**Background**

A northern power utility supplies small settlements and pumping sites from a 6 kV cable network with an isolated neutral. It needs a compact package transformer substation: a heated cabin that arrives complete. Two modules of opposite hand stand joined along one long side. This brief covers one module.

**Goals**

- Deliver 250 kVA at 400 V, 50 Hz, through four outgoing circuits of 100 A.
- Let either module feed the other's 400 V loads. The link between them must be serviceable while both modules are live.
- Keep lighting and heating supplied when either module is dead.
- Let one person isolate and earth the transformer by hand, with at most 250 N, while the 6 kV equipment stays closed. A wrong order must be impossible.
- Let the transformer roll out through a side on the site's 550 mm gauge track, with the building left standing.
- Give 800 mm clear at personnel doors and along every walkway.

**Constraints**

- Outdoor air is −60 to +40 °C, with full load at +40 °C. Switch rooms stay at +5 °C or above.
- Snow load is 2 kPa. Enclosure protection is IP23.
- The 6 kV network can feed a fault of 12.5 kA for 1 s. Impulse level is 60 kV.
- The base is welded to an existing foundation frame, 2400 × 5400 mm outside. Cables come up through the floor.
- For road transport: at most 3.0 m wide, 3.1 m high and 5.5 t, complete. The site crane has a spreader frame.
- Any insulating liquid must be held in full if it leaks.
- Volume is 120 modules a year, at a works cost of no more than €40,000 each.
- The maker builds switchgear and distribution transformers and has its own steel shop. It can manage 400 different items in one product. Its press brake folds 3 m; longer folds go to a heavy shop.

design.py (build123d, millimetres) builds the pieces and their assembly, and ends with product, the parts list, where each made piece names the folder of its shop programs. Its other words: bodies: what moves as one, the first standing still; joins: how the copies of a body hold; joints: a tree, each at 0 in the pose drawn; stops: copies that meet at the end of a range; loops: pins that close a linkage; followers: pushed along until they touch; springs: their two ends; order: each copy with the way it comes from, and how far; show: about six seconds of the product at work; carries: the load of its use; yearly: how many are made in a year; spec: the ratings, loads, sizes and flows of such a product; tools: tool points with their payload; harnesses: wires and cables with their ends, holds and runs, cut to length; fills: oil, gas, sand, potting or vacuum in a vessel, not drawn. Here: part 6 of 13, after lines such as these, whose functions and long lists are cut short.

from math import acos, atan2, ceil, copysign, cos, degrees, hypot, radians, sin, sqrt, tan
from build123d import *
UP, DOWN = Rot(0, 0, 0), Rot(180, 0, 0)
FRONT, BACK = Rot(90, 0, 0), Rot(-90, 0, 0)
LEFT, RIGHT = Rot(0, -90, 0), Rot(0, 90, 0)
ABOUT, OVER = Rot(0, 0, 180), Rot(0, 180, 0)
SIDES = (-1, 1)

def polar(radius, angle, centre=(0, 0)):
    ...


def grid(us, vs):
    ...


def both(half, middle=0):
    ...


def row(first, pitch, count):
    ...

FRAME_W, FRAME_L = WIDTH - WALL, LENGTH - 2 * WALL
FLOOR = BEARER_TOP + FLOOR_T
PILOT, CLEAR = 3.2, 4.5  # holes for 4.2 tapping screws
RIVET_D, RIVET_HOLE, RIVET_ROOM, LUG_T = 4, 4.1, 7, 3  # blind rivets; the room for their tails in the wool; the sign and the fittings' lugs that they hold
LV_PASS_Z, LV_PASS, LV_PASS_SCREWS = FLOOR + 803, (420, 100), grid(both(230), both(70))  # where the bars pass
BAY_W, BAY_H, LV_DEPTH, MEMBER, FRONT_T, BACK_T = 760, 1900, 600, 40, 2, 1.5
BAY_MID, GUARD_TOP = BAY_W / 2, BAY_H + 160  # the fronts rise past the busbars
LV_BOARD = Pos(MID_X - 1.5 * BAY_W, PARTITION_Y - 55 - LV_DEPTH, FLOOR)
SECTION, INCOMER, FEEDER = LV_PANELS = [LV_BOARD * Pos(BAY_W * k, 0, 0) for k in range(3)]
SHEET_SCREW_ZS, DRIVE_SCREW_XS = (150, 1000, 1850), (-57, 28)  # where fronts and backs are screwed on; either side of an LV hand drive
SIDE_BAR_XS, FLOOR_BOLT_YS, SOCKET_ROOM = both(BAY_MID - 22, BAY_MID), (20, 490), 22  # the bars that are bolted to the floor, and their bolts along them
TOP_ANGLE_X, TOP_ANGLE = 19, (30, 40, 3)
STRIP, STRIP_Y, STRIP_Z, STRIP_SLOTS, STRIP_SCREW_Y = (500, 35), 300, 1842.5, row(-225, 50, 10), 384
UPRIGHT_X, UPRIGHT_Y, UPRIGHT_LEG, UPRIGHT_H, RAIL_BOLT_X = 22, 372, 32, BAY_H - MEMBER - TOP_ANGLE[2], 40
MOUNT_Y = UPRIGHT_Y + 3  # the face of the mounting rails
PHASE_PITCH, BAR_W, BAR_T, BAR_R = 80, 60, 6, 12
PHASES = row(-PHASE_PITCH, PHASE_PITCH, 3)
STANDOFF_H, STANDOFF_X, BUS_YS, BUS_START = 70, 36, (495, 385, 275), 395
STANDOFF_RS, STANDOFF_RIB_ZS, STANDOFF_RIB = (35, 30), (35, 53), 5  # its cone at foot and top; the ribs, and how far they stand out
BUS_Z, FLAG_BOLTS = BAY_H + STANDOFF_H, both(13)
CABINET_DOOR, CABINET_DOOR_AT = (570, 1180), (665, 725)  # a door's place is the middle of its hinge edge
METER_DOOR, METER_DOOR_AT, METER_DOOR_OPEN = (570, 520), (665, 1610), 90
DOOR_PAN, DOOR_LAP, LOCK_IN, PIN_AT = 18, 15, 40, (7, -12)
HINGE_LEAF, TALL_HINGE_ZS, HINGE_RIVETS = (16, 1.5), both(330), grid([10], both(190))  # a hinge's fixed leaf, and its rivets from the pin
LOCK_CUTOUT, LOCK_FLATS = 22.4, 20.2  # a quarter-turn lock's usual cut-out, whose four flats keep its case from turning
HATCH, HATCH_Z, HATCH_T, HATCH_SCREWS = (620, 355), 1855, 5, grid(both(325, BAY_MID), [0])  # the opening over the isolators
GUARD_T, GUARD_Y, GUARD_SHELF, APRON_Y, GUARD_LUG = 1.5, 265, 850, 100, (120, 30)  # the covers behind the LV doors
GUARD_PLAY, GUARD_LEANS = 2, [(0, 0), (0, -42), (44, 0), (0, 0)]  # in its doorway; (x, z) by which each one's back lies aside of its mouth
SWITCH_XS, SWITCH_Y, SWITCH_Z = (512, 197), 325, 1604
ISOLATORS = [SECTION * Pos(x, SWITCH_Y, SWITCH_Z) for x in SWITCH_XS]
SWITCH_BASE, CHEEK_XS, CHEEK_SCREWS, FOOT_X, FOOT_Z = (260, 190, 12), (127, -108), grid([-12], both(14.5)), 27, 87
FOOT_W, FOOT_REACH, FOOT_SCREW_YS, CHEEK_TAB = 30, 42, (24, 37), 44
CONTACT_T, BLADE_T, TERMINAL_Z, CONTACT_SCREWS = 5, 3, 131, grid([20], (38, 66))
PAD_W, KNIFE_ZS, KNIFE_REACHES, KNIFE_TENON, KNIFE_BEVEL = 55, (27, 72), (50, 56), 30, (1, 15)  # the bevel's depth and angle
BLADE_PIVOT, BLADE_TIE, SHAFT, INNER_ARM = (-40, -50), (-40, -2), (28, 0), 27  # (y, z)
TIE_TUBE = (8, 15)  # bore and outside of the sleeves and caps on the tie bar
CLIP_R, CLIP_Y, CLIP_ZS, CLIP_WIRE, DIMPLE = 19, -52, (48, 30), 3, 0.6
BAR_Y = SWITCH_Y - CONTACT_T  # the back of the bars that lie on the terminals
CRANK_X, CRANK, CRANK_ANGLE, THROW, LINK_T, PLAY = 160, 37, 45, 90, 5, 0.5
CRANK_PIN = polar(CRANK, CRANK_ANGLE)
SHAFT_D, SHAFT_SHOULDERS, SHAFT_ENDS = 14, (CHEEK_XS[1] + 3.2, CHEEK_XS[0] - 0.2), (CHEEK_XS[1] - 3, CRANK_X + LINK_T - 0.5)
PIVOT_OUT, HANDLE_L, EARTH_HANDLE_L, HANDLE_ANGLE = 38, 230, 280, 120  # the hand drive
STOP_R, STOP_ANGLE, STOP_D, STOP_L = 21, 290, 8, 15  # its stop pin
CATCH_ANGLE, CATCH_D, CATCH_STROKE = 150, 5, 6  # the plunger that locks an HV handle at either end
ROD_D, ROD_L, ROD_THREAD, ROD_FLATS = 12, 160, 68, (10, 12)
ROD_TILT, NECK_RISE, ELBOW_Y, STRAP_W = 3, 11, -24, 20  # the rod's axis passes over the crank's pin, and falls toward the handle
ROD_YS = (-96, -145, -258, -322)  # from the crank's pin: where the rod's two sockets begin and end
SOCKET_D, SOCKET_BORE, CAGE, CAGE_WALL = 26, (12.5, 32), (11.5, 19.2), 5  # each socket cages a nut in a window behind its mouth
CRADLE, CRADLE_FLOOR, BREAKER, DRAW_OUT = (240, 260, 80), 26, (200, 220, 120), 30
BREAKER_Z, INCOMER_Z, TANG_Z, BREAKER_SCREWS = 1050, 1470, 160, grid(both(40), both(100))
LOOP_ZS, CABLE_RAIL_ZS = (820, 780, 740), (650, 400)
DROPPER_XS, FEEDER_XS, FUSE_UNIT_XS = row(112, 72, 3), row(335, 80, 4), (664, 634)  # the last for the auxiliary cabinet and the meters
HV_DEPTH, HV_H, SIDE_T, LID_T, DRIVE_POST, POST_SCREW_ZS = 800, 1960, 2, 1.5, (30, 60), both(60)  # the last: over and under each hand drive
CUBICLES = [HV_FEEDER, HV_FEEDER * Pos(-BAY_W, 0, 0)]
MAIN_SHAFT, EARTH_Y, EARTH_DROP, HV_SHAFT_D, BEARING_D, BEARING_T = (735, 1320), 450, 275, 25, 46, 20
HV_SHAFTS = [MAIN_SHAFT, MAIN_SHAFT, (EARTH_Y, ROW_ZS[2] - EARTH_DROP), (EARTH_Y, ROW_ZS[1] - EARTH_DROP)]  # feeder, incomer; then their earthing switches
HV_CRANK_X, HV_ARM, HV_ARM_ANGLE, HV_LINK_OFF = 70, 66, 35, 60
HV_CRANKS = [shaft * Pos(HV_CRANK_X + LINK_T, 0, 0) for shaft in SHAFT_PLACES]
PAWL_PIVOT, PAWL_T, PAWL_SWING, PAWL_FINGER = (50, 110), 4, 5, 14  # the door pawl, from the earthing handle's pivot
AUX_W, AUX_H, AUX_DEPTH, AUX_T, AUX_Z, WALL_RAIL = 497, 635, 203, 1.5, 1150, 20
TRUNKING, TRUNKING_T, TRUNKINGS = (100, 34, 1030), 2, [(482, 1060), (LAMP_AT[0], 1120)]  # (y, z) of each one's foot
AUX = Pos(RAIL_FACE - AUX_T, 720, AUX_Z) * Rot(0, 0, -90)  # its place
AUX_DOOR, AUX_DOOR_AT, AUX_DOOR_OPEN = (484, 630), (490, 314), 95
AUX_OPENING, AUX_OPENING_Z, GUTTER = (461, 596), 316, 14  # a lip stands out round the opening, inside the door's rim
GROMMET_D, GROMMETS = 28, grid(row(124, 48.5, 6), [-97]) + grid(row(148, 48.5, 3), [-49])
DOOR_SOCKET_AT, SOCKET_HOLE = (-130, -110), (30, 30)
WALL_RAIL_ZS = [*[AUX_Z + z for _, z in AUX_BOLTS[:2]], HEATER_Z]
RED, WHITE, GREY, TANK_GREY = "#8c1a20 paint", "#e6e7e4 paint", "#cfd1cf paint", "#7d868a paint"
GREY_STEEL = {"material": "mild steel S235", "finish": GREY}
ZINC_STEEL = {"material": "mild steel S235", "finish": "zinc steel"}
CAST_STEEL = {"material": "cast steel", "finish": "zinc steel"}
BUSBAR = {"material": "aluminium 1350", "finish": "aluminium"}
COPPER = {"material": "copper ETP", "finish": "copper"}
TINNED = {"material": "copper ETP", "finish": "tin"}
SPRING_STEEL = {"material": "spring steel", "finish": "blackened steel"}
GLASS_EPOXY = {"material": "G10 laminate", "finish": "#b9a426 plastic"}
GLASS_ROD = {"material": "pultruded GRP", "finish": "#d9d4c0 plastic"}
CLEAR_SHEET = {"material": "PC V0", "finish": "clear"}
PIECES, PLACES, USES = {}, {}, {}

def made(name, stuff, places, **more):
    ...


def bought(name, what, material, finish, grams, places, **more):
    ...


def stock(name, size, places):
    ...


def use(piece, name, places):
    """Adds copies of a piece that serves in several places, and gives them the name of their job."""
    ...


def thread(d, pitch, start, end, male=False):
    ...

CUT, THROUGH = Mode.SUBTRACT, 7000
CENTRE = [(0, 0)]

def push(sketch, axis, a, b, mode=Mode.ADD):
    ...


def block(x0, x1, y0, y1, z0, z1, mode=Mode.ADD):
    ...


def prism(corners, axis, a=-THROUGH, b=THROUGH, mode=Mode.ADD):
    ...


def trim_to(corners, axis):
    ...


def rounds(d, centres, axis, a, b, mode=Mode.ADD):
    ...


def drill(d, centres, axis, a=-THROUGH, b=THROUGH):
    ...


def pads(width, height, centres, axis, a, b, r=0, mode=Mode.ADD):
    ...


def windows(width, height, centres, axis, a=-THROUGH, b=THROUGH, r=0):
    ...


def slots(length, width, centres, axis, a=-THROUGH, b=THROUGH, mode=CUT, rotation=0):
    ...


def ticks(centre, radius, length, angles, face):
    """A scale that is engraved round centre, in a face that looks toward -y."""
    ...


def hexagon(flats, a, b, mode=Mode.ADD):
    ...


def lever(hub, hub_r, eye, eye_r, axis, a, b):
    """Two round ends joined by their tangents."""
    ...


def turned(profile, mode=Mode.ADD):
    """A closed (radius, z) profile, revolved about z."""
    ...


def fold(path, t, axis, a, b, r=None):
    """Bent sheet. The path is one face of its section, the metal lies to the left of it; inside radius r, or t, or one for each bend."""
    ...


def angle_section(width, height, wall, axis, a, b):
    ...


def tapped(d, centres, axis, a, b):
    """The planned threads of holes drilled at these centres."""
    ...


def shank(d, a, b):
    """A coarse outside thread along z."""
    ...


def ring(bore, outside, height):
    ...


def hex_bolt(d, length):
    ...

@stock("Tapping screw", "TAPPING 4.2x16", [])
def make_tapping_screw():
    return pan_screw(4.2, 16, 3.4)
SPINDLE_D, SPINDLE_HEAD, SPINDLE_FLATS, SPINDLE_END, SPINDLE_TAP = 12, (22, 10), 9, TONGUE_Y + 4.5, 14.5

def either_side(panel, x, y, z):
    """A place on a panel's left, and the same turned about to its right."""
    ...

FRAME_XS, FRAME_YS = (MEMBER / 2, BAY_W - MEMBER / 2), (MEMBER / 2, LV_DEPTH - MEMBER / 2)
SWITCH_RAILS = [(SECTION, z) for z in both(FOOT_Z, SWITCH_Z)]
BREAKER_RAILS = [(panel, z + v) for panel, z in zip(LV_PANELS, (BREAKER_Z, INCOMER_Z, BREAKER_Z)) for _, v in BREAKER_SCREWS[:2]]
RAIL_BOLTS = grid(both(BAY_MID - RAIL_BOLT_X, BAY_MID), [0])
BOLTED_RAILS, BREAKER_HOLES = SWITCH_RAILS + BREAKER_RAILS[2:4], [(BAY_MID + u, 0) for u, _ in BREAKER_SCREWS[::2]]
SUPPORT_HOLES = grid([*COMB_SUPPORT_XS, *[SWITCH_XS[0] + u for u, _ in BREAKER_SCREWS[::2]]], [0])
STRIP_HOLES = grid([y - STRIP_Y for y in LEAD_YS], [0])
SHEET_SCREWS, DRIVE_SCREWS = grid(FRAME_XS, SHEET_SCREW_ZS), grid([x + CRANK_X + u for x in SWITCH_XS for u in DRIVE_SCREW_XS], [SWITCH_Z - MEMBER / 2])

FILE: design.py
use("M8x10 washer bolt", "HV floor bolt", [bar * Pos(0, y, 2 - MEMBER / 2) for bar in PLACES["Cubicle side bar"] for y in FLOOR_BOLT_YS])


TOP_ANGLES = [place * DOWN for panel in LV_PANELS for place in either_side(panel, TOP_ANGLE_X, LV_DEPTH / 2, BAY_H)]


@made("Top angle", GREY_STEEL, TOP_ANGLES)
def make_top_angle():
    """Drilled for the busbars' insulators, either way round."""
    with BuildPart() as p:
        angle_section(*TOP_ANGLE, "y", *both(LV_DEPTH / 2 - MEMBER))
        drill(9, grid([STANDOFF_X - TOP_ANGLE_X], [side * (y - LV_DEPTH / 2) for y in BUS_YS for side in SIDES]), "z")  # all six angles alike
    return p.part


@made("Slotted strip", GREY_STEEL, [panel * Pos(x, STRIP_Y, STRIP_Z) for panel in LV_PANELS for x in (TOP_ANGLE_X, BAY_W - UPRIGHT_X)][:3])
def make_slotted_strip():
    with BuildPart() as p:
        pads(*STRIP, CENTRE, "x", 0, TOP_ANGLE[2])
        slots(26, 11, grid(STRIP_SLOTS, [0]), "x")
        drill(6.6, STRIP_HOLES, "x")
    return p.part


UPRIGHT_TAPS = 6, grid([STRIP_SCREW_Y - UPRIGHT_Y], (STRIP_Z - MEMBER, UPRIGHT_H - STRIP_Z + MEMBER)), "x", 0, MOUNT_Y - UPRIGHT_Y


def upright(panel):
    """Drilled for the rails of that panel from either end, so that it serves both sides."""
    heights = [z - MEMBER for owner, z in BOLTED_RAILS if owner is panel]
    with BuildPart() as p:
        angle_section(UPRIGHT_LEG, UPRIGHT_LEG, 3, "z", 0, UPRIGHT_H)
        drill(9, grid([RAIL_BOLT_X - UPRIGHT_X], heights + [UPRIGHT_H - z for z in heights]), "y")
        drill(*UPRIGHT_TAPS)
    return p.part


UPRIGHTS = [Pos(UPRIGHT_X, UPRIGHT_Y, MEMBER), Pos(BAY_W - UPRIGHT_X, UPRIGHT_Y, MEMBER + UPRIGHT_H) * OVER]


@made("Upright", GREY_STEEL, [panel * side for side in UPRIGHTS for panel in (SECTION, FEEDER)], threads=tapped(*UPRIGHT_TAPS))
def make_upright():
    return upright(SECTION)


@made("Incomer upright", GREY_STEEL, [INCOMER * side for side in UPRIGHTS], threads=tapped(*UPRIGHT_TAPS))
def make_incomer_upright():
    return upright(INCOMER)


use("M6x12 flange screw", "Upright screw", [panel * Pos(x, STRIP_SCREW_Y, STRIP_Z) * turn for panel in LV_PANELS for x, turn in ((TOP_ANGLE_X, LEFT), (BAY_W - TOP_ANGLE_X, RIGHT))][:3])


def mounting_rail(d, holes, bolts=RAIL_BOLTS):
    with BuildPart() as p:
        fold([(0, MEMBER / 2), (0, -MEMBER / 2), (28, -MEMBER / 2)], 4, "x", UPRIGHT_X + 4, BAY_W - UPRIGHT_X - 4)
        drill(8, bolts, "y")
        drill(d, holes, "y")
    return p.part


@made("Switch rail", GREY_STEEL, [panel * Pos(0, MOUNT_Y, z) for panel, z in SWITCH_RAILS], threads=tapped(8, RAIL_BOLTS, "y", 0, 4))
def make_switch_rail():
    return mounting_rail(9, grid([x + u + FOOT_X for x in SWITCH_XS for u in CHEEK_XS], [0]))


@made("Breaker rail", GREY_STEEL, [panel * Pos(0, MOUNT_Y, z) for panel, z in BREAKER_RAILS[2:4]],
      threads=tapped(8, RAIL_BOLTS, "y", 0, 4) + tapped(6, BREAKER_HOLES, "y", 0, 4))
def make_breaker_rail():
    return mounting_rail(6, BREAKER_HOLES)


@made("Welded rail", GREY_STEEL, [panel * Pos(0, MOUNT_Y, z) for panel, z in BREAKER_RAILS[:2] + BREAKER_RAILS[4:]], threads=tapped(6, SUPPORT_HOLES, "y", 0, 4))
def make_welded_rail():
    return mounting_rail(6, SUPPORT_HOLES, [])


use("M8x10 washer bolt", "Rail bolt", [panel * Pos(x, UPRIGHT_Y, z) * FRONT for panel, z in BOLTED_RAILS for x, _ in RAIL_BOLTS])


@made("Cable rail", GREY_STEEL, [])
def make_cable_rail():
    """The site's cables are cleated to it, so that they don't hang on their terminals"""
    with BuildPart() as p:
        fold([(0, MEMBER / 2), (0, -MEMBER / 2), (28, -MEMBER / 2)], 4, "x", SIDE_T, BAY_W - SIDE_T)
        slots(20, 9, [(x + u, 0) for x in (*FEEDER_XS, FUSE_UNIT_XS[0]) for u in both(24)], "y")
    return p.part


use("Cable rail", "LV cable rail", [FEEDER * Pos(0, UPRIGHT_Y + UPRIGHT_LEG, CABLE_RAIL_ZS[0])])
use("Cable rail", "HV cable rail", [CUBICLES[1] * Pos(0, EARTH_Y + 110, CABLE_RAIL_ZS[1])])


@made("Panel back", GREY_STEEL, [panel * Pos(0, LV_DEPTH, 0) for panel in LV_PANELS])
def make_panel_back():
    """The incomer's bars pass its window; in the other two panels that faces the blank partition."""
    with BuildPart() as p:
        block(5, BAY_W - 5, 0, BACK_T, MEMBER - 10, BAY_H - 5)
        windows(*LV_PASS, [(BAY_MID, LV_PASS_Z - FLOOR)], "y", r=10)
        drill(CLEAR, SHEET_SCREWS, "y")
    return p.part


use("Tapping screw", "Back screw", [panel * Pos(x, LV_DEPTH + BACK_T, z) * BACK for panel in LV_PANELS for x, z in SHEET_SCREWS])


DOOR_RIVETS = [(CABINET_DOOR_AT[0] + PIN_AT[0] + u, CABINET_DOOR_AT[1] + z + v) for z in TALL_HINGE_ZS for u, v in HINGE_RIVETS]


def front_sheet(drives, doors=(), top=GUARD_TOP, slot=(7, 53)):
    """drives: (x, z) of each hand drive, whose rod passes a slot between these heights above it."""
    with BuildPart() as p:
        block(1, BAY_W - 1, -FRONT_T, 0, 5, top)
        for (width, height), (x, z) in ((CABINET_DOOR, CABINET_DOOR_AT), *doors):
            windows(width - 2 * DOOR_LAP, height - 2 * DOOR_LAP, [(x - width / 2, z)], "y", r=5)
        if drives:
            windows(9, slot[1] - slot[0], [(x + 1.5 * LINK_T + PLAY, z + sum(slot) / 2) for x, z in drives], "y", r=2)
        drill(CLEAR, SHEET_SCREWS, "y")
        drill(RIVET_HOLE, DOOR_RIVETS, "y")
    return p.part


use("Tapping screw", "Front screw", [panel * Pos(x, -FRONT_T, z) * FRONT for panel in LV_PANELS + CUBICLES for x, z in SHEET_SCREWS])
use("Tapping screw", "Drive screw", [SECTION * Pos(x, -FRONT_T, z) * FRONT for x, z in DRIVE_SCREWS])
use("Fitting rivet", "Hinge rivet", [panel * Pos(x, -FRONT_T - HINGE_LEAF[1], z) * FRONT for panel in LV_PANELS + CUBICLES for x, z in DOOR_RIVETS])


METER_AT, METER_SCREWS, METER_ENTRY = (BAY_MID, 1600), [(0, 135), (-70, -135), (70, -135)], -190
GUARDED_DOORS = [(CABINET_DOOR, CABINET_DOOR_AT), (METER_DOOR, METER_DOOR_AT), *[(CABINET_DOOR, CABINET_DOOR_AT)] * 2]
GUARDED_PANELS, CLOSING_SCREWS = LV_PANELS + [INCOMER], grid([BAY_W - 52], (300, 1100, 1950))
GUARD_SCREWS = [grid([BAY_MID], both(height / 2 - DOOR_LAP, z)) for (_, height), (_, z) in GUARDED_DOORS]


def guard_lugs(k):
    pads(*GUARD_LUG, GUARD_SCREWS[k], "y", -FRONT_T, 0, r=5)
    drill(PILOT, GUARD_SCREWS[k], "y")


@made("Section front", GREY_STEEL, [SECTION])
def make_section_front():
    with BuildPart() as p:
        add(front_sheet([(x + CRANK_X, SWITCH_Z) for x in SWITCH_XS]))
        windows(*HATCH, [(BAY_MID, HATCH_Z)], "y", r=5)
        drill(PILOT, [(x, HATCH_Z + z) for x, z in HATCH_SCREWS], "y")
        drill(CLEAR, DRIVE_SCREWS, "y")
        guard_lugs(0)
    return p.part


@made("Section hatch", {"material": "acrylic", "finish": "clear"}, [SECTION * Pos(0, -FRONT_T, HATCH_Z)])
def make_section_hatch():
    """Shows the isolating gaps, and comes off for the contacts, their terminals, the adjusting rods and the twin's bars"""
    with BuildPart() as p:
        pads(HATCH[0] + 60, HATCH[1] + 30, [(BAY_MID, 0)], "y", -HATCH_T, 0, r=8)
        drill(5.5, HATCH_SCREWS, "y")
    return p.part


use("Tapping screw", "Hatch screw", [SECTION * Pos(x, -FRONT_T - HATCH_T, HATCH_Z + z) * FRONT for x, z in HATCH_SCREWS])


@made("Incomer front", GREY_STEEL, [INCOMER])
def make_incomer_front():
    with BuildPart() as p:
        add(front_sheet([], [(METER_DOOR, METER_DOOR_AT)]))
        guard_lugs(1)
        guard_lugs(3)
    return p.part


@made("Feeder front", GREY_STEEL, [FEEDER])
def make_feeder_front():
    x, z = METER_AT
    with BuildPart() as p:
        add(front_sheet([]))
        drill(PILOT, [(x + u, z + v) for u, v in METER_SCREWS] + CLOSING_SCREWS, "y")
        drill(GROMMET_D, [(x, z + METER_ENTRY)], "y")
        guard_lugs(2)
    return p.part

def guard(k, cutouts):
    """Lines the k-th doorway, so that only the breakers' fronts can be touched. It passes the doorway as it is, along its lean"""
    t, ((width, height), (x, z)), (aside, rise) = GUARD_T, GUARDED_DOORS[k], GUARD_LEANS[k]
    (low, high), (bottom_tip, top_tip) = (both(height / 2 - DOOR_LAP + reach, z) for reach in (-GUARD_LUG[1] / 2 - 3 * t, 10))
    (left, right), out = both(width / 2 - DOOR_LAP - GUARD_PLAY - t, x - width / 2), -FRONT_T - t
    faces = [(GUARD_Y, high + rise, low + rise)] if low > GUARD_SHELF else [(GUARD_Y, high, GUARD_SHELF), (APRON_Y, GUARD_SHELF, low)]
    shifts = [(0, -10)] + [(aside * y / GUARD_Y, y + v) for y, *_ in faces[::-1] for v in both(5)]
    with BuildPart() as middle:
        fold([(out, top_tip), (out, high), *[(y, level) for y, *levels in faces for level in levels], (out, low), (out, bottom_tip)], t, "x", left + 2 * t, right - 2 * t + aside)
        windows(BAY_W, 2 * MEMBER, grid(both((BAY_W + GUARD_LUG[0]) / 2, BAY_MID), [0]), "z")  # leaves two tabs
        if aside:
            trim_to([(left + 2 * t + u, y) for u, y in shifts] + [(right - 2 * t + u, y) for u, y in shifts[::-1]], "z")
    with BuildPart() as p:
        for y, top, foot in faces:
            shift = aside * y / GUARD_Y
            fold([(left, PLAY), (left + shift, y), (right + shift, y), (right, PLAY)], t, "z", foot + 3 * t, top - 3 * t - rise)
            if rise:
                edge = [(0, -rise), (y - 5, 0), (y + 5, 0)]
                trim_to([(u, foot + 3 * t + v) for u, v in edge] + [(u, top - 3 * t + v) for u, v in edge[::-1]], "x")
        block(0, x - width / 2, 0, 6, *both(50, z), CUT)  # room for the lock's cam
        add(middle.part)
        for across, up, (u, v) in cutouts:
            du, dv = (lean * 40 / GUARD_Y for lean in (aside, rise))  # the breakers stand through it by 40 at most
            windows(across + 3 + abs(du), up + 3 + abs(dv), [(u + du / 2, v + dv / 2)], "y", GUARD_Y, GUARD_Y + t, r=2)
        drill(CLEAR, GUARD_SCREWS[k], "y", out, 0)
    return p.part


@made("Section guard", CLEAR_SHEET, [SECTION])
def make_section_guard():
    return guard(0, [(*BREAKER[:2], (SWITCH_XS[0], BREAKER_Z))])


@made("Incomer guard", CLEAR_SHEET, [INCOMER])
def make_incomer_guard():
    return guard(1, [(*BREAKER[:2], (BAY_MID, INCOMER_Z))])


@made("Incomer lower guard", CLEAR_SHEET, [INCOMER])
def make_incomer_lower_guard():
    """The tails behind it stay live with the main breaker off."""
    return guard(3, [])


@made("Closing sheet", GREY_STEEL, [FEEDER * Pos(0, -2 * FRONT_T, 0)])
def make_closing_sheet():
    """Laps the feeder's front, and shuts the slot between the board's open end and the wall. It is notched for the wall rails, and for the cable on the lowest"""
    wall, (screw_x, _) = FRAME_W - FEEDER.position.X, CLOSING_SCREWS[0]
    with BuildPart() as p:
        block(screw_x - 10, wall - 2, 0, FRONT_T, 5, GUARD_TOP)
        for z, cable in zip(WALL_RAIL_ZS, (0, 0, 20)):
            windows(2 * (wall - BAY_MID - TRUNKING[1] + 3), 2 * WALL_RAIL + 6 + cable, [(BAY_MID, z - FLOOR + cable / 2)], "y", r=4)
        drill(CLEAR, CLOSING_SCREWS, "y")
        drill(10, grid(FRAME_XS[1:], SHEET_SCREW_ZS), "y")  # clears the heads of the front's screws
    return p.part


use("Tapping screw", "Closing screw", [FEEDER * Pos(x, -2 * FRONT_T, z) * FRONT for x, z in CLOSING_SCREWS])


@made("Feeder guard", CLEAR_SHEET, [FEEDER])
def make_feeder_guard():
    return guard(2, [(abs(xs[-1] - xs[0]) + width, height, ((xs[0] + xs[-1]) / 2, BREAKER_Z)) for xs, width, height in ((FEEDER_XS, 76, 130), (FUSE_UNIT_XS, 22, 122))])


use("Tapping screw", "Guard screw", [panel * Pos(x, -FRONT_T - GUARD_T, z) * FRONT for panel, screws in zip(GUARDED_PANELS, GUARD_SCREWS) for x, z in screws])


# ======================================================================== cabinet doors, each about the middle of its hinge edge
def door_pin(panel, at):
    return panel * Pos(at[0] + PIN_AT[0], PIN_AT[1] - FRONT_T, at[1])


def swung(pin, angle):
    return pin * Rot(0, 0, angle) * Pos(-PIN_AT[0], -PIN_AT[1], 0)


def pan_door(width, height, cutouts=None):
    """A sheet with its four edges folded back, open at the corners."""
    t = 1.5
    with BuildPart() as p:
        fold([(-width, 0), (-width, -DOOR_PAN), (0, -DOOR_PAN), (0, 0)], t, "z", *both(height / 2 - 3 * t))
        fold([(0, height / 2), (-DOOR_PAN, height / 2), (-DOOR_PAN, -height / 2), (0, -height / 2)], t, "x", 3 * t - width, -3 * t)
        with BuildSketch() as s:
            with Locations((LOCK_IN - width, 0)):
                Circle(LOCK_CUTOUT / 2)
                Rectangle(LOCK_FLATS, LOCK_FLATS, mode=Mode.INTERSECT)
        push(s.sketch, "y", -DOOR_PAN, 0, CUT)
        if cutouts:
            windows(*cutouts, "y")
    return p.part


def hinge_half(length, fixed):
    """One leaf of a continuous hinge, about its pin."""
    knuckles = row(KNUCKLE * (0.5 if fixed else 1.5) - length / 2, 2 * KNUCKLE, length // (2 * KNUCKLE) + fixed)
    with BuildPart() as p:
        with Locations(*[(0, 0, z) for z in knuckles]):
            Cylinder(4, KNUCKLE)
        if fixed:
            pads(2, KNUCKLE - 1, grid([2.5], knuckles), "y", 0, -PIN_AT[1])
            block(-2, HINGE_LEAF[0], -PIN_AT[1] - HINGE_LEAF[1], -PIN_AT[1], *both(length / 2))
            drill(RIVET_HOLE, HINGE_RIVETS, "y")
            rounds(4, CENTRE, "z", *both(length / 2))
        else:
            pads(2, KNUCKLE - 1, grid([-2.5], knuckles), "x", -PIN_AT[0], 0)
            block(-PIN_AT[0], 2 - PIN_AT[0], -3.5, 8, *both(length / 2))
            drill(4.1, CENTRE, "z")
    return p.part


def locks_at(doors, widths, z=0):
    return [door * Pos(LOCK_IN - width, -DOOR_PAN, 0) * FRONT * Pos(0, 0, z) for door, width in zip(doors, widths)]


CAM_Z, KNUCKLE, SHORT_HINGE = -DOOR_PAN - FRONT_T, 50, 450
CABINET_NAMES = ("section door", "incomer door", "feeder door", "HV feeder door", "HV incomer door", "meter door", "auxiliary door")
CABINET_PINS = [door_pin(panel, CABINET_DOOR_AT) for panel in LV_PANELS + CUBICLES]
CABINET_PINS += [door_pin(INCOMER, METER_DOOR_AT), door_pin(AUX * Pos(0, FRONT_T - AUX_DEPTH, 0), AUX_DOOR_AT)]
CABINET_ANGLES = (0, 0, 0, 0, 0, METER_DOOR_OPEN, AUX_DOOR_OPEN)
CABINET_WIDTHS = [width for width, _ in (*[CABINET_DOOR] * 5, METER_DOOR, AUX_DOOR)]
CABINET_HINGES = grid(range(5), TALL_HINGE_ZS) + grid((5, 6), [0])  # each one's door and height: a tall door hangs on two
CABINET_DOORS = list(map(swung, CABINET_PINS, CABINET_ANGLES))
GAUGES = grid(row(-385, 100, 3), [150]) + [(-285, 40)]
SIGHT, SIGHT_AT = (300, 160), (-CABINET_DOOR[0] / 2, 440)
CABINET_HINGE, CABINET_LOCK = "continuous hinge to weld or rivet, opens 95 degrees, length ", "snap-in quarter-turn lock 22 with a wing knob that a key frees"


@made("Panel door", GREY_STEEL, CABINET_DOORS[:3])
def make_panel_door():
    return pan_door(*CABINET_DOOR)


@made("Meter door", GREY_STEEL, CABINET_DOORS[5:6])
def make_meter_door():
    return pan_door(*METER_DOOR, (68.2, 68.2, GAUGES))  # cutout 68


@made("Cubicle door", GREY_STEEL, CABINET_DOORS[3:5])
def make_cubicle_door():
    return pan_door(*CABINET_DOOR, (*SIGHT, [SIGHT_AT]))


@made("Sight pane", {"material": "acrylic", "finish": "clear"}, [door * Pos(SIGHT_AT[0], 1.5 - DOOR_PAN, SIGHT_AT[1]) for door in CABINET_DOORS[3:5]])
def make_sight_pane():
    with BuildPart() as p:
        pads(SIGHT[0] + 30, SIGHT[1] + 30, CENTRE, "y", 0, 5, r=5)
    return p.part


@made("Auxiliary door", GREY_STEEL, CABINET_DOORS[6:])
def make_auxiliary_door():
    return pan_door(*AUX_DOOR, (*SOCKET_HOLE, [DOOR_SOCKET_AT]))


@bought("Cabinet gasket", "self-adhesive EPDM foam strip 12 x 4, 2.2 m", "foam", "black rubber", 20, [CABINET_DOORS[6] * Pos(AUX_W / 2 - AUX_DOOR_AT[0], 1.5 - DOOR_PAN, AUX_OPENING_Z - AUX_DOOR_AT[1])])
def make_cabinet_gasket():
    """The cabinet's lip squeezes it by 1.5, which loads the lock's cam"""
    with BuildPart() as p:
        pads(*[size + 12 for size in AUX_OPENING], CENTRE, "y", 0, 4)
        windows(*[size - 12 for size in AUX_OPENING], CENTRE, "y")
    return p.part


@bought("Short hinge", f"{CABINET_HINGE}{SHORT_HINGE}", "steel", GREY, 240, [CABINET_PINS[k] * Pos(0, 0, z) for k, z in CABINET_HINGES])
def make_short_hinge():
    return hinge_half(SHORT_HINGE, True)


@bought("Short hinge leaf", f"{CABINET_HINGE}{SHORT_HINGE}", "steel", GREY, 150, [CABINET_PINS[k] * Pos(0, 0, z) * Rot(0, 0, CABINET_ANGLES[k]) for k, z in CABINET_HINGES])
def make_short_hinge_leaf():
    return hinge_half(SHORT_HINGE, False)


@bought("Lock case", CABINET_LOCK, "PA6-GF30", "black plastic", 8, locks_at(CABINET_DOORS, CABINET_WIDTHS))
def make_lock_case():
    r = LOCK_CUTOUT / 2
    with BuildPart() as p:
        turned([(5.05, -12), (r, -12), (r, -6), (r + 0.6, -1.5), (r, -1.5), (r, 0), (5.05, 0)])
        pads(LOCK_FLATS - 0.2, LOCK_FLATS - 0.2, CENTRE, "z", -12, 0, mode=Mode.INTERSECT)
        turned([(5.05, 0), (14, 0), (13, 4), (5.05, 4)])
    return p.part


@bought("Lock knob", CABINET_LOCK, "zinc", "black paint", 35, locks_at(CABINET_DOORS, CABINET_WIDTHS), threads=tapped(6, CENTRE, "z", CAM_Z, -9))
def make_lock_knob():
    with BuildPart() as p:
        rounds(10, CENTRE, "z", CAM_Z, 4)
        rounds(20, CENTRE, "z", 4, 8)
        pads(7, 34, CENTRE, "z", 8, 24, r=3)
        rounds(16, CENTRE, "z", 8, 24)
        windows(2, 8, CENTRE, "z", 20, 24)
        drill(6, CENTRE, "z", -30, -8)
    return p.part


@bought("Lock cam", "quarter-turn lock cam 45 with captive screw M6", "steel", "zinc steel", 20, locks_at(CABINET_DOORS, CABINET_WIDTHS, CAM_Z),
        threads=[thread(6, 1, (0, 0, 0), (0, 0, 8), True)])
def make_lock_cam():
    with BuildPart() as p:
        lever((0, 0), 9, (4 - LOCK_IN, 0), 7, "z", -3, 0)
        chamfer(p.faces().sort_by(Axis.Z)[-1].edges(), 2)  # rides up on the front, and draws the door shut
        rounds(6, CENTRE, "z", 0, 8)
        hexagon(10, -7, -3)
    return p.part


@bought("Panel meter", "snap-in panel meter 72 x 72, 400/5 A or 500 V", "ABS", "white plastic", 150, [CABINET_DOORS[5] * Pos(x, -DOOR_PAN, z) for x, z in GAUGES])
def make_panel_meter():
    pivot = (22, -22)
    with BuildPart() as p:
        pads(72, 72, CENTRE, "y", -6, 0, r=2)  # meter 72
        windows(62, 62, CENTRE, "y", -6, -4)
        ticks(pivot, 44, 5, row(90, 11.25, 9), -4)
        lever(pivot, 3, polar(40, 180, pivot), 0.4, "y", -4.6, -4)  # the needle, at zero
        pads(67.6, 67.6, CENTRE, "y", 0, 48)
        for z in both(26):
            prism([(-34.6, 1.5), (34.6, 1.5), (33.8, 4), (-33.8, 4)], "z", *both(4, z))
    return p.part


ENERGY_METER = FEEDER * Pos(METER_AT[0], -FRONT_T, METER_AT[1])


@bought("Energy meter", "three-phase energy meter 3 x 230/400 V 5 A", "PC", "#dedfd8 plastic", 1300, [ENERGY_METER])
def make_energy_meter():
    with BuildPart() as p:
        pads(170, 250, CENTRE, "y", -72, 0, r=10)
        windows(100, 36, [(0, 60)], "y", -72, -70)
        block(-85, 85, -72, -48, -125, -60, CUT)
        block(-56, 56, -48, 0, METER_ENTRY - 24, -125)  # the sealed terminal cover
        block(-54, 54, -46, 0, METER_ENTRY - 22, -125, CUT)
        pads(20, 36, METER_SCREWS, "y", -3, 0, r=5)
        drill(CLEAR, METER_SCREWS, "y")
    return p.part


use("Tapping screw", "Meter screw", [ENERGY_METER * Pos(u, -3, v) * FRONT for u, v in METER_SCREWS])


# ======================================================================== LV isolators
INNER_PIN = polar(INNER_ARM, CRANK_ANGLE, SHAFT)
OUTER_PIN = polar(CRANK, CRANK_ANGLE, SHAFT)
ROD = Pos(CRANK_X + 1.5 * LINK_T + PLAY, *OUTER_PIN) * Rot(ROD_TILT, 0, 0) * Pos(0, 0, NECK_RISE)
_, *HANDLE_EYE = (ROD.inverse() * Pos(0, CRANK_PIN[0] - PIVOT_OUT - FRONT_T - SWITCH_Y, CRANK_PIN[1])).position
SOCKET_MOUTHS = [ROD * Pos(0, ROD_YS[1], 0) * FRONT, ROD * Pos(0, ROD_YS[2], 0) * BACK]
BLADE_FACE, FOOT_Y = CONTACT_T / 2 + BLADE_T, MOUNT_Y - SWITCH_Y
CLIP_GAP = 90 - degrees(acos((BLADE_FACE - DIMPLE + 0.15) / CLIP_R))  # half the opening of a contact spring


def in_isolators(*places):
    return [isolator * place for isolator in ISOLATORS for place in places]


def in_poles(*places):
    return in_isolators(*[Pos(x, 0, 0) * place for x in PHASES for place in places])


BASE_TAPS = [(x + u, side * v) for x in PHASES for side in SIDES for u, v in CONTACT_SCREWS]
CHEEK_TAPS, FOOT_SCREWS = [(x + u, v) for x in CHEEK_XS for u, v in CHEEK_SCREWS], grid(FOOT_SCREW_YS, both(FOOT_Z))


@made("Isolator base", GLASS_EPOXY, ISOLATORS, threads=tapped(6, BASE_TAPS + CHEEK_TAPS, "y", 0, SWITCH_BASE[2]))
def make_isolator_base():
    with BuildPart() as p:
        pads(*SWITCH_BASE[:2], CENTRE, "y", 0, SWITCH_BASE[2], r=3)
        windows(26, 40, [(0, 12)], "y", r=3)
        drill(6, BASE_TAPS + CHEEK_TAPS, "y")
    return p.part


def cheek_tab():
    """Is folded from the web that carries the shaft, and lies under the base 14 from every live screw and pad."""
    face = SWITCH_BASE[2]
    windows(14, CHEEK_TAB + 8, [(face, 0)], "x")
    fold([(-20, face), (3, face), (3, SHAFT[0])], 3, "z", *both(CHEEK_TAB / 2), r=2.5)
    drill(12.2, [SHAFT], "x")
    drill(6.6, CHEEK_SCREWS, "y")


@made("Isolator cheek", ZINC_STEEL, in_isolators(Pos(CHEEK_XS[1], 0, 0)))
def make_isolator_cheek():
    with BuildPart() as p:
        fold([(3, SWITCH_BASE[2]), (3, FOOT_Y - 3), (FOOT_REACH, FOOT_Y - 3)], 3, "z", *both(FOOT_Z + FOOT_W / 2), r=2.5)
        cheek_tab()
        block(-1, FOOT_REACH, FOOT_Y - 8, FOOT_Y, *both(FOOT_Z - FOOT_W / 2), CUT)
        drill(9, grid([FOOT_X], both(FOOT_Z)), "y")
    return p.part


@made("Crank cheek", ZINC_STEEL, in_isolators(Pos(CHEEK_XS[0], 0, 0)), threads=tapped(6, FOOT_SCREWS, "x", 3, 0))
def make_crank_cheek():
    with BuildPart() as p:
        block(0, 3, SWITCH_BASE[2], FOOT_Y - 4, *both(FOOT_Z + FOOT_W / 2))
        cheek_tab()
        drill(6, FOOT_SCREWS, "x")
    return p.part


@made("Isolator foot", ZINC_STEEL, in_isolators(*[Pos(CHEEK_XS[0], 0, z) for z in both(FOOT_Z)]))
def make_isolator_foot():
    with BuildPart() as p:
        fold([(6, 16), (6, FOOT_Y - 3), (FOOT_REACH, FOOT_Y - 3)], 3, "z", *both(FOOT_W / 2), r=2.5)
        chamfer(p.edges().filter_by(Axis.X).group_by(Axis.Y)[0], 8)
        drill(6.6, grid(FOOT_SCREW_YS, [0]), "x")
        drill(9, [(FOOT_X, 0)], "y")
    return p.part


use("M6x12 washer bolt", "Foot screw", in_isolators(*[Pos(CHEEK_XS[0] + 6, *at) * RIGHT for at in FOOT_SCREWS]))
use("M6x12 washer bolt", "Cheek screw", in_isolators(*[Pos(x, SWITCH_BASE[2] + 3, z) * BACK for x, z in CHEEK_TAPS]))


FEET = grid([x + FOOT_X for x in CHEEK_XS], both(FOOT_Z))
use("M8x25 bolt", "Foot bolt", in_isolators(*[Pos(x, FOOT_Y + 4, z) * BACK for x, z in FEET]))
use("M8 washer nut", "Foot nut", in_isolators(*[Pos(x, FOOT_Y - 3, z) * FRONT for x, z in FEET]))


@made("Terminal pad", TINNED, in_poles(*[Pos(0, -CONTACT_T / 2, 0) * turn for turn in (DOWN, UP)]))
def make_terminal_pad():
    """Runs at its full width under the knife, which is silver-soldered into its slot."""
    with BuildPart() as p:
        block(BAR_W / 2 - PAD_W, BAR_W / 2, *both(CONTACT_T / 2), KNIFE_ZS[0], TERMINAL_Z + 26)
        windows(CONTACT_T + 0.2, KNIFE_TENON + 0.2, [(0, sum(KNIFE_ZS) / 2)], "y")
        drill(17, [(0, TERMINAL_Z)], "y")
        drill(6.6, CONTACT_SCREWS, "y")
    return p.part


def knife(side, reach):
    """side 1 is the upper one."""
    block(*both(CONTACT_T / 2), -reach, -CONTACT_T, *[side * z for z in KNIFE_ZS])
    block(*both(CONTACT_T / 2), -CONTACT_T, -0.5, *both(KNIFE_TENON / 2, side * sum(KNIFE_ZS) / 2))


@made("Knife contact", TINNED, in_poles(UP))
def make_knife_contact(bevelled=SIDES):
    tip, half, (depth, angle) = -KNIFE_REACHES[0], CONTACT_T / 2, KNIFE_BEVEL
    with BuildPart() as p:
        knife(1, -tip)
        prism([(tip, 56), (-18, KNIFE_ZS[1]), (tip, KNIFE_ZS[1])], "x", mode=CUT)
        for side in bevelled:
            prism([(side * (half - depth), tip), (side * half, tip), (side * half, tip + depth / tan(radians(angle)))], "z", mode=CUT)
    return p.part


@made("Pivot contact", TINNED, in_poles(UP))
def make_pivot_contact():
    with BuildPart() as p:
        knife(-1, KNIFE_REACHES[1])
        drill(6.2, [BLADE_PIVOT], "x")
    return p.part


use("M6x16 bolt", "Contact screw", in_isolators(*[Pos(x, -CONTACT_T, z) * FRONT for x, z in BASE_TAPS]))


@made("Blade", COPPER, in_poles(*[Pos(0, *BLADE_PIVOT) * turn * Pos(CONTACT_T / 2, 0, 0) for turn in (ABOUT, UP)]))
def make_blade():
    with BuildPart() as p:
        prism([(-12, -18), (12, -18), (22, -8), (22, 106), (-22, 106), (-22, -8)], "x", 0, BLADE_T)
        drill(6.2, CENTRE, "x")
        drill(8, [(0, BLADE_TIE[1] - BLADE_PIVOT[1])], "x")
        windows(4, 6, [(0, 26)], "x")
        drill(CLIP_WIRE + 1, grid(both(CLIP_Y + CLIP_R - 0.7 - BLADE_PIVOT[0]), [z - BLADE_PIVOT[1] for z in CLIP_ZS]), "x", BLADE_T - DIMPLE, BLADE_T)  # seats of the springs
    return p.part


@bought("Disc spring", "disc spring 26 x 6.2", "spring steel", "zinc steel", 7, in_poles(Pos(-BLADE_FACE, *BLADE_PIVOT) * LEFT, Pos(BLADE_FACE, *BLADE_PIVOT) * RIGHT))
def make_disc_spring():
    with BuildPart() as p:
        turned([(3.1, 1.8), (6, 1.8), (11.5, 0), (13, 0), (13, 0.8), (6.5, 3), (3.1, 3)])
    return p.part


def on_disc_springs(*sides):
    return in_isolators(*[Pos(x + side * (BLADE_FACE + 3), *BLADE_PIVOT) * Rot(0, 90 * side, 0) for x, side in zip(PHASES, sides)])


use("M6x30 bolt", "Blade bolt", on_disc_springs(-1, -1, 1))


@stock("Blade nut", "ISO7040 M6", on_disc_springs(1, 1, -1))
def make_blade_nut():
    with BuildPart() as p:
        hexagon(10, 0, 5.2)
        rounds(9.4, CENTRE, "z", 0, 7)
        drill(6, CENTRE, "z")
    return p.part


@made("Tie bar", GLASS_ROD, in_isolators(Pos(0, *BLADE_TIE) * RIGHT))
def make_tie_bar():
    with BuildPart() as p:
        rounds(7.95, CENTRE, "z", *both(PHASE_PITCH + BLADE_FACE + 11))
    return p.part


@made("Tie sleeve", GLASS_ROD, in_isolators(*[Pos(x + BLADE_FACE, *BLADE_TIE) * RIGHT for x in PHASES[:2]]))
def make_tie_sleeve():
    """Spaces the poles on the tie bar."""
    return ring(*TIE_TUBE, PHASE_PITCH - 2 * BLADE_FACE)


@made("Tie cap", {"material": "PA6", "finish": "#e4e0d2 plastic"},
      in_isolators(Pos(-PHASE_PITCH - BLADE_FACE, *BLADE_TIE) * LEFT, Pos(PHASE_PITCH + BLADE_FACE, *BLADE_TIE) * RIGHT))
def make_tie_cap():
    return ring(*TIE_TUBE, 12)


@made("Push link", GLASS_EPOXY, in_isolators(Pos(0, *BLADE_TIE)))
def make_push_link():
    eye = (INNER_PIN[0] - BLADE_TIE[0], INNER_PIN[1] - BLADE_TIE[1])
    with BuildPart() as p:
        lever((0, 0), 7.5, eye, 6, "x", -2, 2)  # one link works the three poles through the tie bar
        rounds(15, [eye], "x", -2, 2)
        drill(8.2, CENTRE, "x")
        drill(8.2, [eye], "x")
    return p.part


@made("Isolator shaft", ZINC_STEEL, in_isolators(Pos(0, *SHAFT) * RIGHT), threads=tapped(6, CENTRE, "z", SHAFT_ENDS[1], SHAFT_ENDS[1] - SPINDLE_TAP))
def make_isolator_shaft():
    end = SHAFT_ENDS[1]
    with BuildPart() as p:
        rounds(SHAFT_D, CENTRE, "z", *SHAFT_SHOULDERS)
        rounds(SPINDLE_D, CENTRE, "z", *SHAFT_ENDS)
        windows(14, 4, grid([0], both(SPINDLE_FLATS / 2 + 2)), "z", CRANK_X, end)  # two flats drive it from the crank
        drill(6, CENTRE, "z", end - SPINDLE_TAP - 2, end)
    return p.part


@made("Inner lever", ZINC_STEEL, in_isolators(Pos(-2 - PLAY, *SHAFT) * Rot(CRANK_ANGLE, 0, 0)), threads=tapped(6, [(INNER_ARM, 0)], "x", 0, -LINK_T))
def make_inner_lever():
    with BuildPart() as p:
        lever((0, 0), 12, (INNER_ARM, 0), 7.5, "x", -LINK_T, 0)
        drill(SHAFT_D + 0.2, CENTRE, "x")
        drill(6, [(INNER_ARM, 0)], "x")
    return p.part


use("M6 shoulder screw", "Link screw", in_isolators(Pos(LINK_T + PLAY - 2, *INNER_PIN) * RIGHT))


@made("Isolator crank", ZINC_STEEL, in_isolators(Pos(CRANK_X, *SHAFT)), threads=tapped(6, [CRANK_PIN], "x", LINK_T, 0))
def make_isolator_crank():
    with BuildPart() as p:
        lever((0, 0), 14, CRANK_PIN, 10, "x", 0, LINK_T)
        windows(9.2, 12.2, CENTRE, "x", r=1)
        drill(6, [CRANK_PIN], "x")
    return p.part


use("M6x12 flange screw", "Crank screw", in_isolators(Pos(CRANK_X + LINK_T, *SHAFT) * RIGHT))


def rod_socket(mouth, end):
    """A socket round the end of a strap, with the window for a nut and the bore through which the rod reaches it."""
    inward = 1 if end > mouth else -1
    with BuildPart() as body:
        with BuildSketch() as s:
            RegularPolygon(SOCKET_D / 2, 6, major_radius=False)
            fillet(s.vertices(), 5)
        push(s.sketch, "y", mouth, end)
        fillet(body.edges().filter_by_position(Axis.Y, *both(0.1, end)), 2)
    add(body.part)
    fillet(faces().filter_by(Plane.XZ).filter_by_position(Axis.Y, *both(0.1, end))[0].inner_wires()[0].edges(), 0.8)
    windows(*CAGE, [(mouth + inward * (CAGE_WALL + CAGE[0] / 2), 0)], "x", r=0.6)
    drill(SOCKET_BORE[0], CENTRE, "y", mouth, mouth + inward * SOCKET_BORE[1])


@made("Gooseneck", CAST_STEEL, in_isolators(ROD))
def make_gooseneck():
    eye = (0, -NECK_RISE)
    with BuildPart() as p:
        block(*both(LINK_T / 2), ROD_YS[0], ELBOW_Y, *both(STRAP_W / 2))
        lever((ELBOW_Y, 0), STRAP_W / 2, eye, 9, "x", *both(LINK_T / 2))
        rod_socket(ROD_YS[1], ROD_YS[0])
        drill(8.2, [eye], "x")
    return p.part


@made("Adjusting rod", ZINC_STEEL, in_isolators(ROD * Pos(0, (ROD_YS[1] + ROD_YS[2]) / 2, 0) * FRONT),
      threads=[end for side in SIDES for end in shank(ROD_D, side * ROD_L / 2, side * (ROD_L / 2 - ROD_THREAD))])
def make_adjusting_rod():
    flats, length = ROD_FLATS
    with BuildPart() as p:
        rounds(ROD_D, CENTRE, "z", *both(ROD_L / 2))
        windows(ROD_D - flats, length, grid(both(ROD_D / 2), [0]), "y")  # for a spanner
    return p.part


use("M12 nut", "Rod nut", in_isolators(*SOCKET_MOUTHS))
use("M12 nut", "Caged nut", in_isolators(*[mouth * Pos(0, 0, -CAGE_WALL) * DOWN for mouth in SOCKET_MOUTHS]))


@made("Rod eye", CAST_STEEL, in_isolators(ROD))
def make_rod_eye():
    with BuildPart() as p:
        lever((ROD_YS[3], 0), 9, HANDLE_EYE, 9, "x", *both(LINK_T / 2))
        rod_socket(*ROD_YS[2:])
        drill(8.2, [tuple(HANDLE_EYE)], "x")
    return p.part


@made("Contact spring", {**SPRING_STEEL, "finish": "zinc steel"}, in_poles(*[Pos(0, CLIP_Y, z) for z in CLIP_ZS]))
def make_contact_spring():
    """An open ring, sprung by CLIP_SET, whose ends pinch the two blades on the knife."""
    with BuildPart() as p:
        with BuildSketch(Plane.XZ.rotated((0, 0, 90 + CLIP_GAP))):
            with Locations((CLIP_R, 0)):
                Circle(CLIP_WIRE / 2)
        revolve(axis=Axis.Z, revolution_arc=360 - 2 * CLIP_GAP)
    return p.part


@made("Spring keeper", ZINC_STEEL, in_poles(Pos(0, CLIP_Y - CLIP_R, CLIP_ZS[1])))
def make_spring_keeper():
    with BuildPart() as p:
        prism([(-6, 25), (12, 25), (12, -18), (6, -18), (-6, -4)], "x", -1, 1)
        fillet(p.edges().filter_by(Axis.X), 2)
        drill(CLIP_WIRE + 0.2, grid([0], (0, CLIP_ZS[0] - CLIP_ZS[1])), "x")
    return p.part


TERMINALS = [Pos(0, 0, z) for z in both(TERMINAL_Z)]


@stock("Terminal bolt", "ISO4017 M16x45", in_poles(*[terminal * BACK for terminal in TERMINALS]))
def make_terminal_bolt():
    return hex_bolt(16, 45)


use("M16 washer nut", "Terminal nut", in_poles(*[terminal * Pos(0, -CONTACT_T - BAR_T, 0) * FRONT for terminal in TERMINALS]))


# ======================================================================== hand drives of all switches, each about the pivot on its handle's left face
DRIVES = [isolator * Pos(CRANK_X, -SWITCH_Y - FRONT_T - PIVOT_OUT, 0) for isolator in ISOLATORS]
DRIVES += [cubicle * Pos(HV_CRANK_X, -FRONT_T - PIVOT_OUT, z) for cubicle, (_, z) in zip(CUBICLES * 2, HV_SHAFTS)]
DRIVE_ANGLES = (0, 0, 0, 0, THROW, THROW)  # the earthing switches stand open
HANDLES = [drive * Rot(angle, 0, 0) for drive, angle in zip(DRIVES, DRIVE_ANGLES)]
STOP_AT, CATCH_AT, HUB_R, HEEL_R, HEEL_W = polar(STOP_R, STOP_ANGLE), polar(STOP_R, CATCH_ANGLE), 30, 66, 30
PLUNGER, PLUNGERS = "sprung indexing plunger M8, pin 5, stroke 6, with rest position", [drive * Pos(-LINK_T, *CATCH_AT) * LEFT for drive in DRIVES[2:]]


@made("Drive bracket", GREY_STEEL, DRIVES, threads=tapped(8, CENTRE + [CATCH_AT], "x", 0, -LINK_T))
def make_drive_bracket():
    with BuildPart() as p:
        fold([(0, -32), (0, PIVOT_OUT), (-42, PIVOT_OUT)], LINK_T, "z", -36, 36)
        drill(8, CENTRE, "x")
        drill(STOP_D, [STOP_AT], "x")
        drill(8, [CATCH_AT], "x")  # on an LV drive it takes a padlock
    return p.part


@made("Stop pin", {"material": "structural steel S355", "finish": GREY}, [drive * Pos(LINK_T - STOP_L, *STOP_AT) * RIGHT for drive in DRIVES])
def make_stop_pin():
    """Passes through the bracket and is welded round behind it: 140 MPa under a firm push on the handle."""
    with BuildPart() as p:
        rounds(STOP_D, CENTRE, "z", 0, STOP_L)
    return p.part


@bought("Plunger body", PLUNGER, "steel", "zinc steel", 14, PLUNGERS, threads=shank(8, 0, PLAY - LINK_T))
def make_plunger_body():
    with BuildPart() as p:
        rounds(8, CENTRE, "z", PLAY - LINK_T, 0)
        hexagon(13, 0, 5)
        rounds(10, CENTRE, "z", 5, 14)
        drill(CATCH_D + 0.1, CENTRE, "z")
    return p.part


@bought("Plunger pin", PLUNGER, "steel", "black plastic", 14, PLUNGERS)
def make_plunger_pin():
    r, tip = CATCH_D / 2, -2 * LINK_T
    with BuildPart() as p:
        turned([(0, tip), (r - 0.5, tip), (r, tip + 0.5), (r, 14), (6, 14), (6, 21), (11, 25), (11, 30), (0, 30)])
        fillet(p.edges().filter_by(GeomType.CIRCLE).sort_by(Axis.Z)[-1], 2)
    return p.part

def handle(length, heel):
    with BuildPart() as p:
        if heel:
            fold([(0, 0), (0, -HEEL_R), (HEEL_W, -HEEL_R)], LINK_T, "z", *both(HEEL_W / 2))
        lever((0, 0), HUB_R, CRANK_PIN, 10, "x", 0, LINK_T)
        lever((0, 0), 15, polar(length, HANDLE_ANGLE), 12, "x", 0, LINK_T)
        with BuildSketch(Plane.YZ):
            with BuildLine(mode=Mode.PRIVATE):
                travel = CenterArc((0, 0), STOP_R, STOP_ANGLE - THROW + 0.4, THROW - 0.8)
            SlotArc(travel, STOP_D + 0.4)  # the stop pin ends the throw
        extrude(amount=LINK_T, mode=CUT)
        drill(10.2, CENTRE, "x")
        drill(6, [CRANK_PIN], "x")
        drill(CATCH_D + 0.2, [CATCH_AT, polar(STOP_R, CATCH_ANGLE - THROW)], "x")
        drill(10, [polar(length, HANDLE_ANGLE)], "x")  # for a padlock's chain
        if heel:
            windows(16, PAWL_FINGER + 3, [(HUB_R, 0)], "x")  # the door pawl's notch
    return p.part


@made("Drive handle", {"material": "mild steel S235", "finish": "black paint"}, HANDLES[:4], threads=tapped(6, [CRANK_PIN], "x", LINK_T, 0))
def make_drive_handle():
    return handle(HANDLE_L, heel=False)


@made("Earthing handle", {"material": "mild steel S235", "finish": "red paint"}, HANDLES[4:], threads=tapped(6, [CRANK_PIN], "x", LINK_T, 0))
def make_earthing_handle():
    """The lip of its heel stands before the door's tab until the earthing switch is within 2 degrees of shut."""
    return handle(EARTH_HANDLE_L, heel=True)


@made("Door tab", GREY_STEEL, [drive * Pos(0, PIVOT_OUT - DOOR_PAN, 0) for drive in DRIVES[4:]])
def make_door_tab():
    with BuildPart() as p:
        pads(70, 22, [(25, PAWL_ZS[1])], "y", -4, 0, r=4)
        pads(52, 40, [(34, -HEEL_W / 2 - 22)], "y", -4, 0, r=4)
    return p.part


use("M8 shoulder screw", "Drive pivot", [drive * Pos(LINK_T + PLAY, 0, 0) * RIGHT for drive in DRIVES])


ROD_SCREW_X = 2 * LINK_T + 2 * PLAY


use("M6 shoulder screw", "Rod screw", [place * Pos(ROD_SCREW_X, *CRANK_PIN) * RIGHT for pair in zip(HANDLES, in_isolators(Pos(CRANK_X, *SHAFT)) + HV_CRANKS) for place in pair])


# ======================================================================== LV busbars, 60 x 6 aluminium
STANDOFFS = [panel * Pos(x, y, BAY_H) for panel, x in ((SECTION, STANDOFF_X), *[(panel, BAY_W - STANDOFF_X) for panel in LV_PANELS[:2]]) for y in BUS_YS]
BUS_TAPS = [[SWITCH_XS[0] + x, BAY_W + BAY_MID + x, 2 * BAY_W + dropper] for x, dropper in zip(PHASES, DROPPER_XS)]
FLAG_LAPS = [LV_BOARD * Pos(taps[0], y + v, BUS_Z) for y, taps in zip(BUS_YS, BUS_TAPS) for v in FLAG_BOLTS]
# Each phase's way from the plane of the terminals to its flag: (y, z) of the bar's back, from the underside of the busbars.
RISER_HEADS = ([(0, -192), (116, -92), (116, -BAR_T), (BUS_YS[0] - BAR_Y + 32, -BAR_T)],
               [(0, -132), (14, -88), (14, -BAR_T), (BUS_YS[1] - BAR_Y + 32, -BAR_T)],
               [(0, 0), (BUS_YS[2] - BAR_Y - 32, 0)])
BAND_Z, BAND_L = -170, 42


@bought("Standoff", "busbar standoff insulator 1 kV, 70 high, 76 across, M8", "BMC", "black plastic", 440, STANDOFFS,
        threads=tapped(8, CENTRE, "z", 0, 16) + tapped(8, CENTRE, "z", STANDOFF_H, STANDOFF_H - 18))
def make_standoff():
    def flank(z, out=0):
        return STANDOFF_RS[0] - (STANDOFF_RS[0] - STANDOFF_RS[1]) * z / STANDOFF_H + out, z
    ribs = [corner for z in STANDOFF_RIB_ZS for corner in (flank(z - 2.5), flank(z - 1, STANDOFF_RIB), flank(z + 1, STANDOFF_RIB), flank(z + 2.5))]
    with BuildPart() as p:
        turned([(0, 0), flank(0, 1), flank(4, 1), flank(5), *ribs, flank(STANDOFF_H), (0, STANDOFF_H)])
        fillet(p.edges().filter_by(GeomType.CIRCLE).sort_by(Axis.Z)[-1], 2)
        drill(8, CENTRE, "z", 0, 18)
        drill(8, CENTRE, "z", STANDOFF_H - 20, STANDOFF_H)
    return p.part


use("M8x16 bolt", "Standoff bolt", [place * Pos(0, 0, -TOP_ANGLE[2]) * DOWN for place in STANDOFFS])
use("M8x16 bolt", "Busbar bolt", [place * Pos(0, 0, STANDOFF_H + BAR_T * (k > 2)) for k, place in enumerate(STANDOFFS)])  # the first three wait for the twin's bars


@made("Busbar", BUSBAR, [LV_BOARD * Pos(0, y, BUS_Z) for y in BUS_YS])
def make_busbar():
    """Drilled for the section riser of any phase."""
    with BuildPart() as p:
        block(BUS_START, BUS_TAPS[-1][2] + BAR_W / 2, *both(BAR_W / 2), 0, BAR_T)
        drill(9, grid([taps[0] for taps in BUS_TAPS], FLAG_BOLTS) + grid(row(BAY_W - STANDOFF_X, BAY_W, 2), [0]), "z")
    return p.part
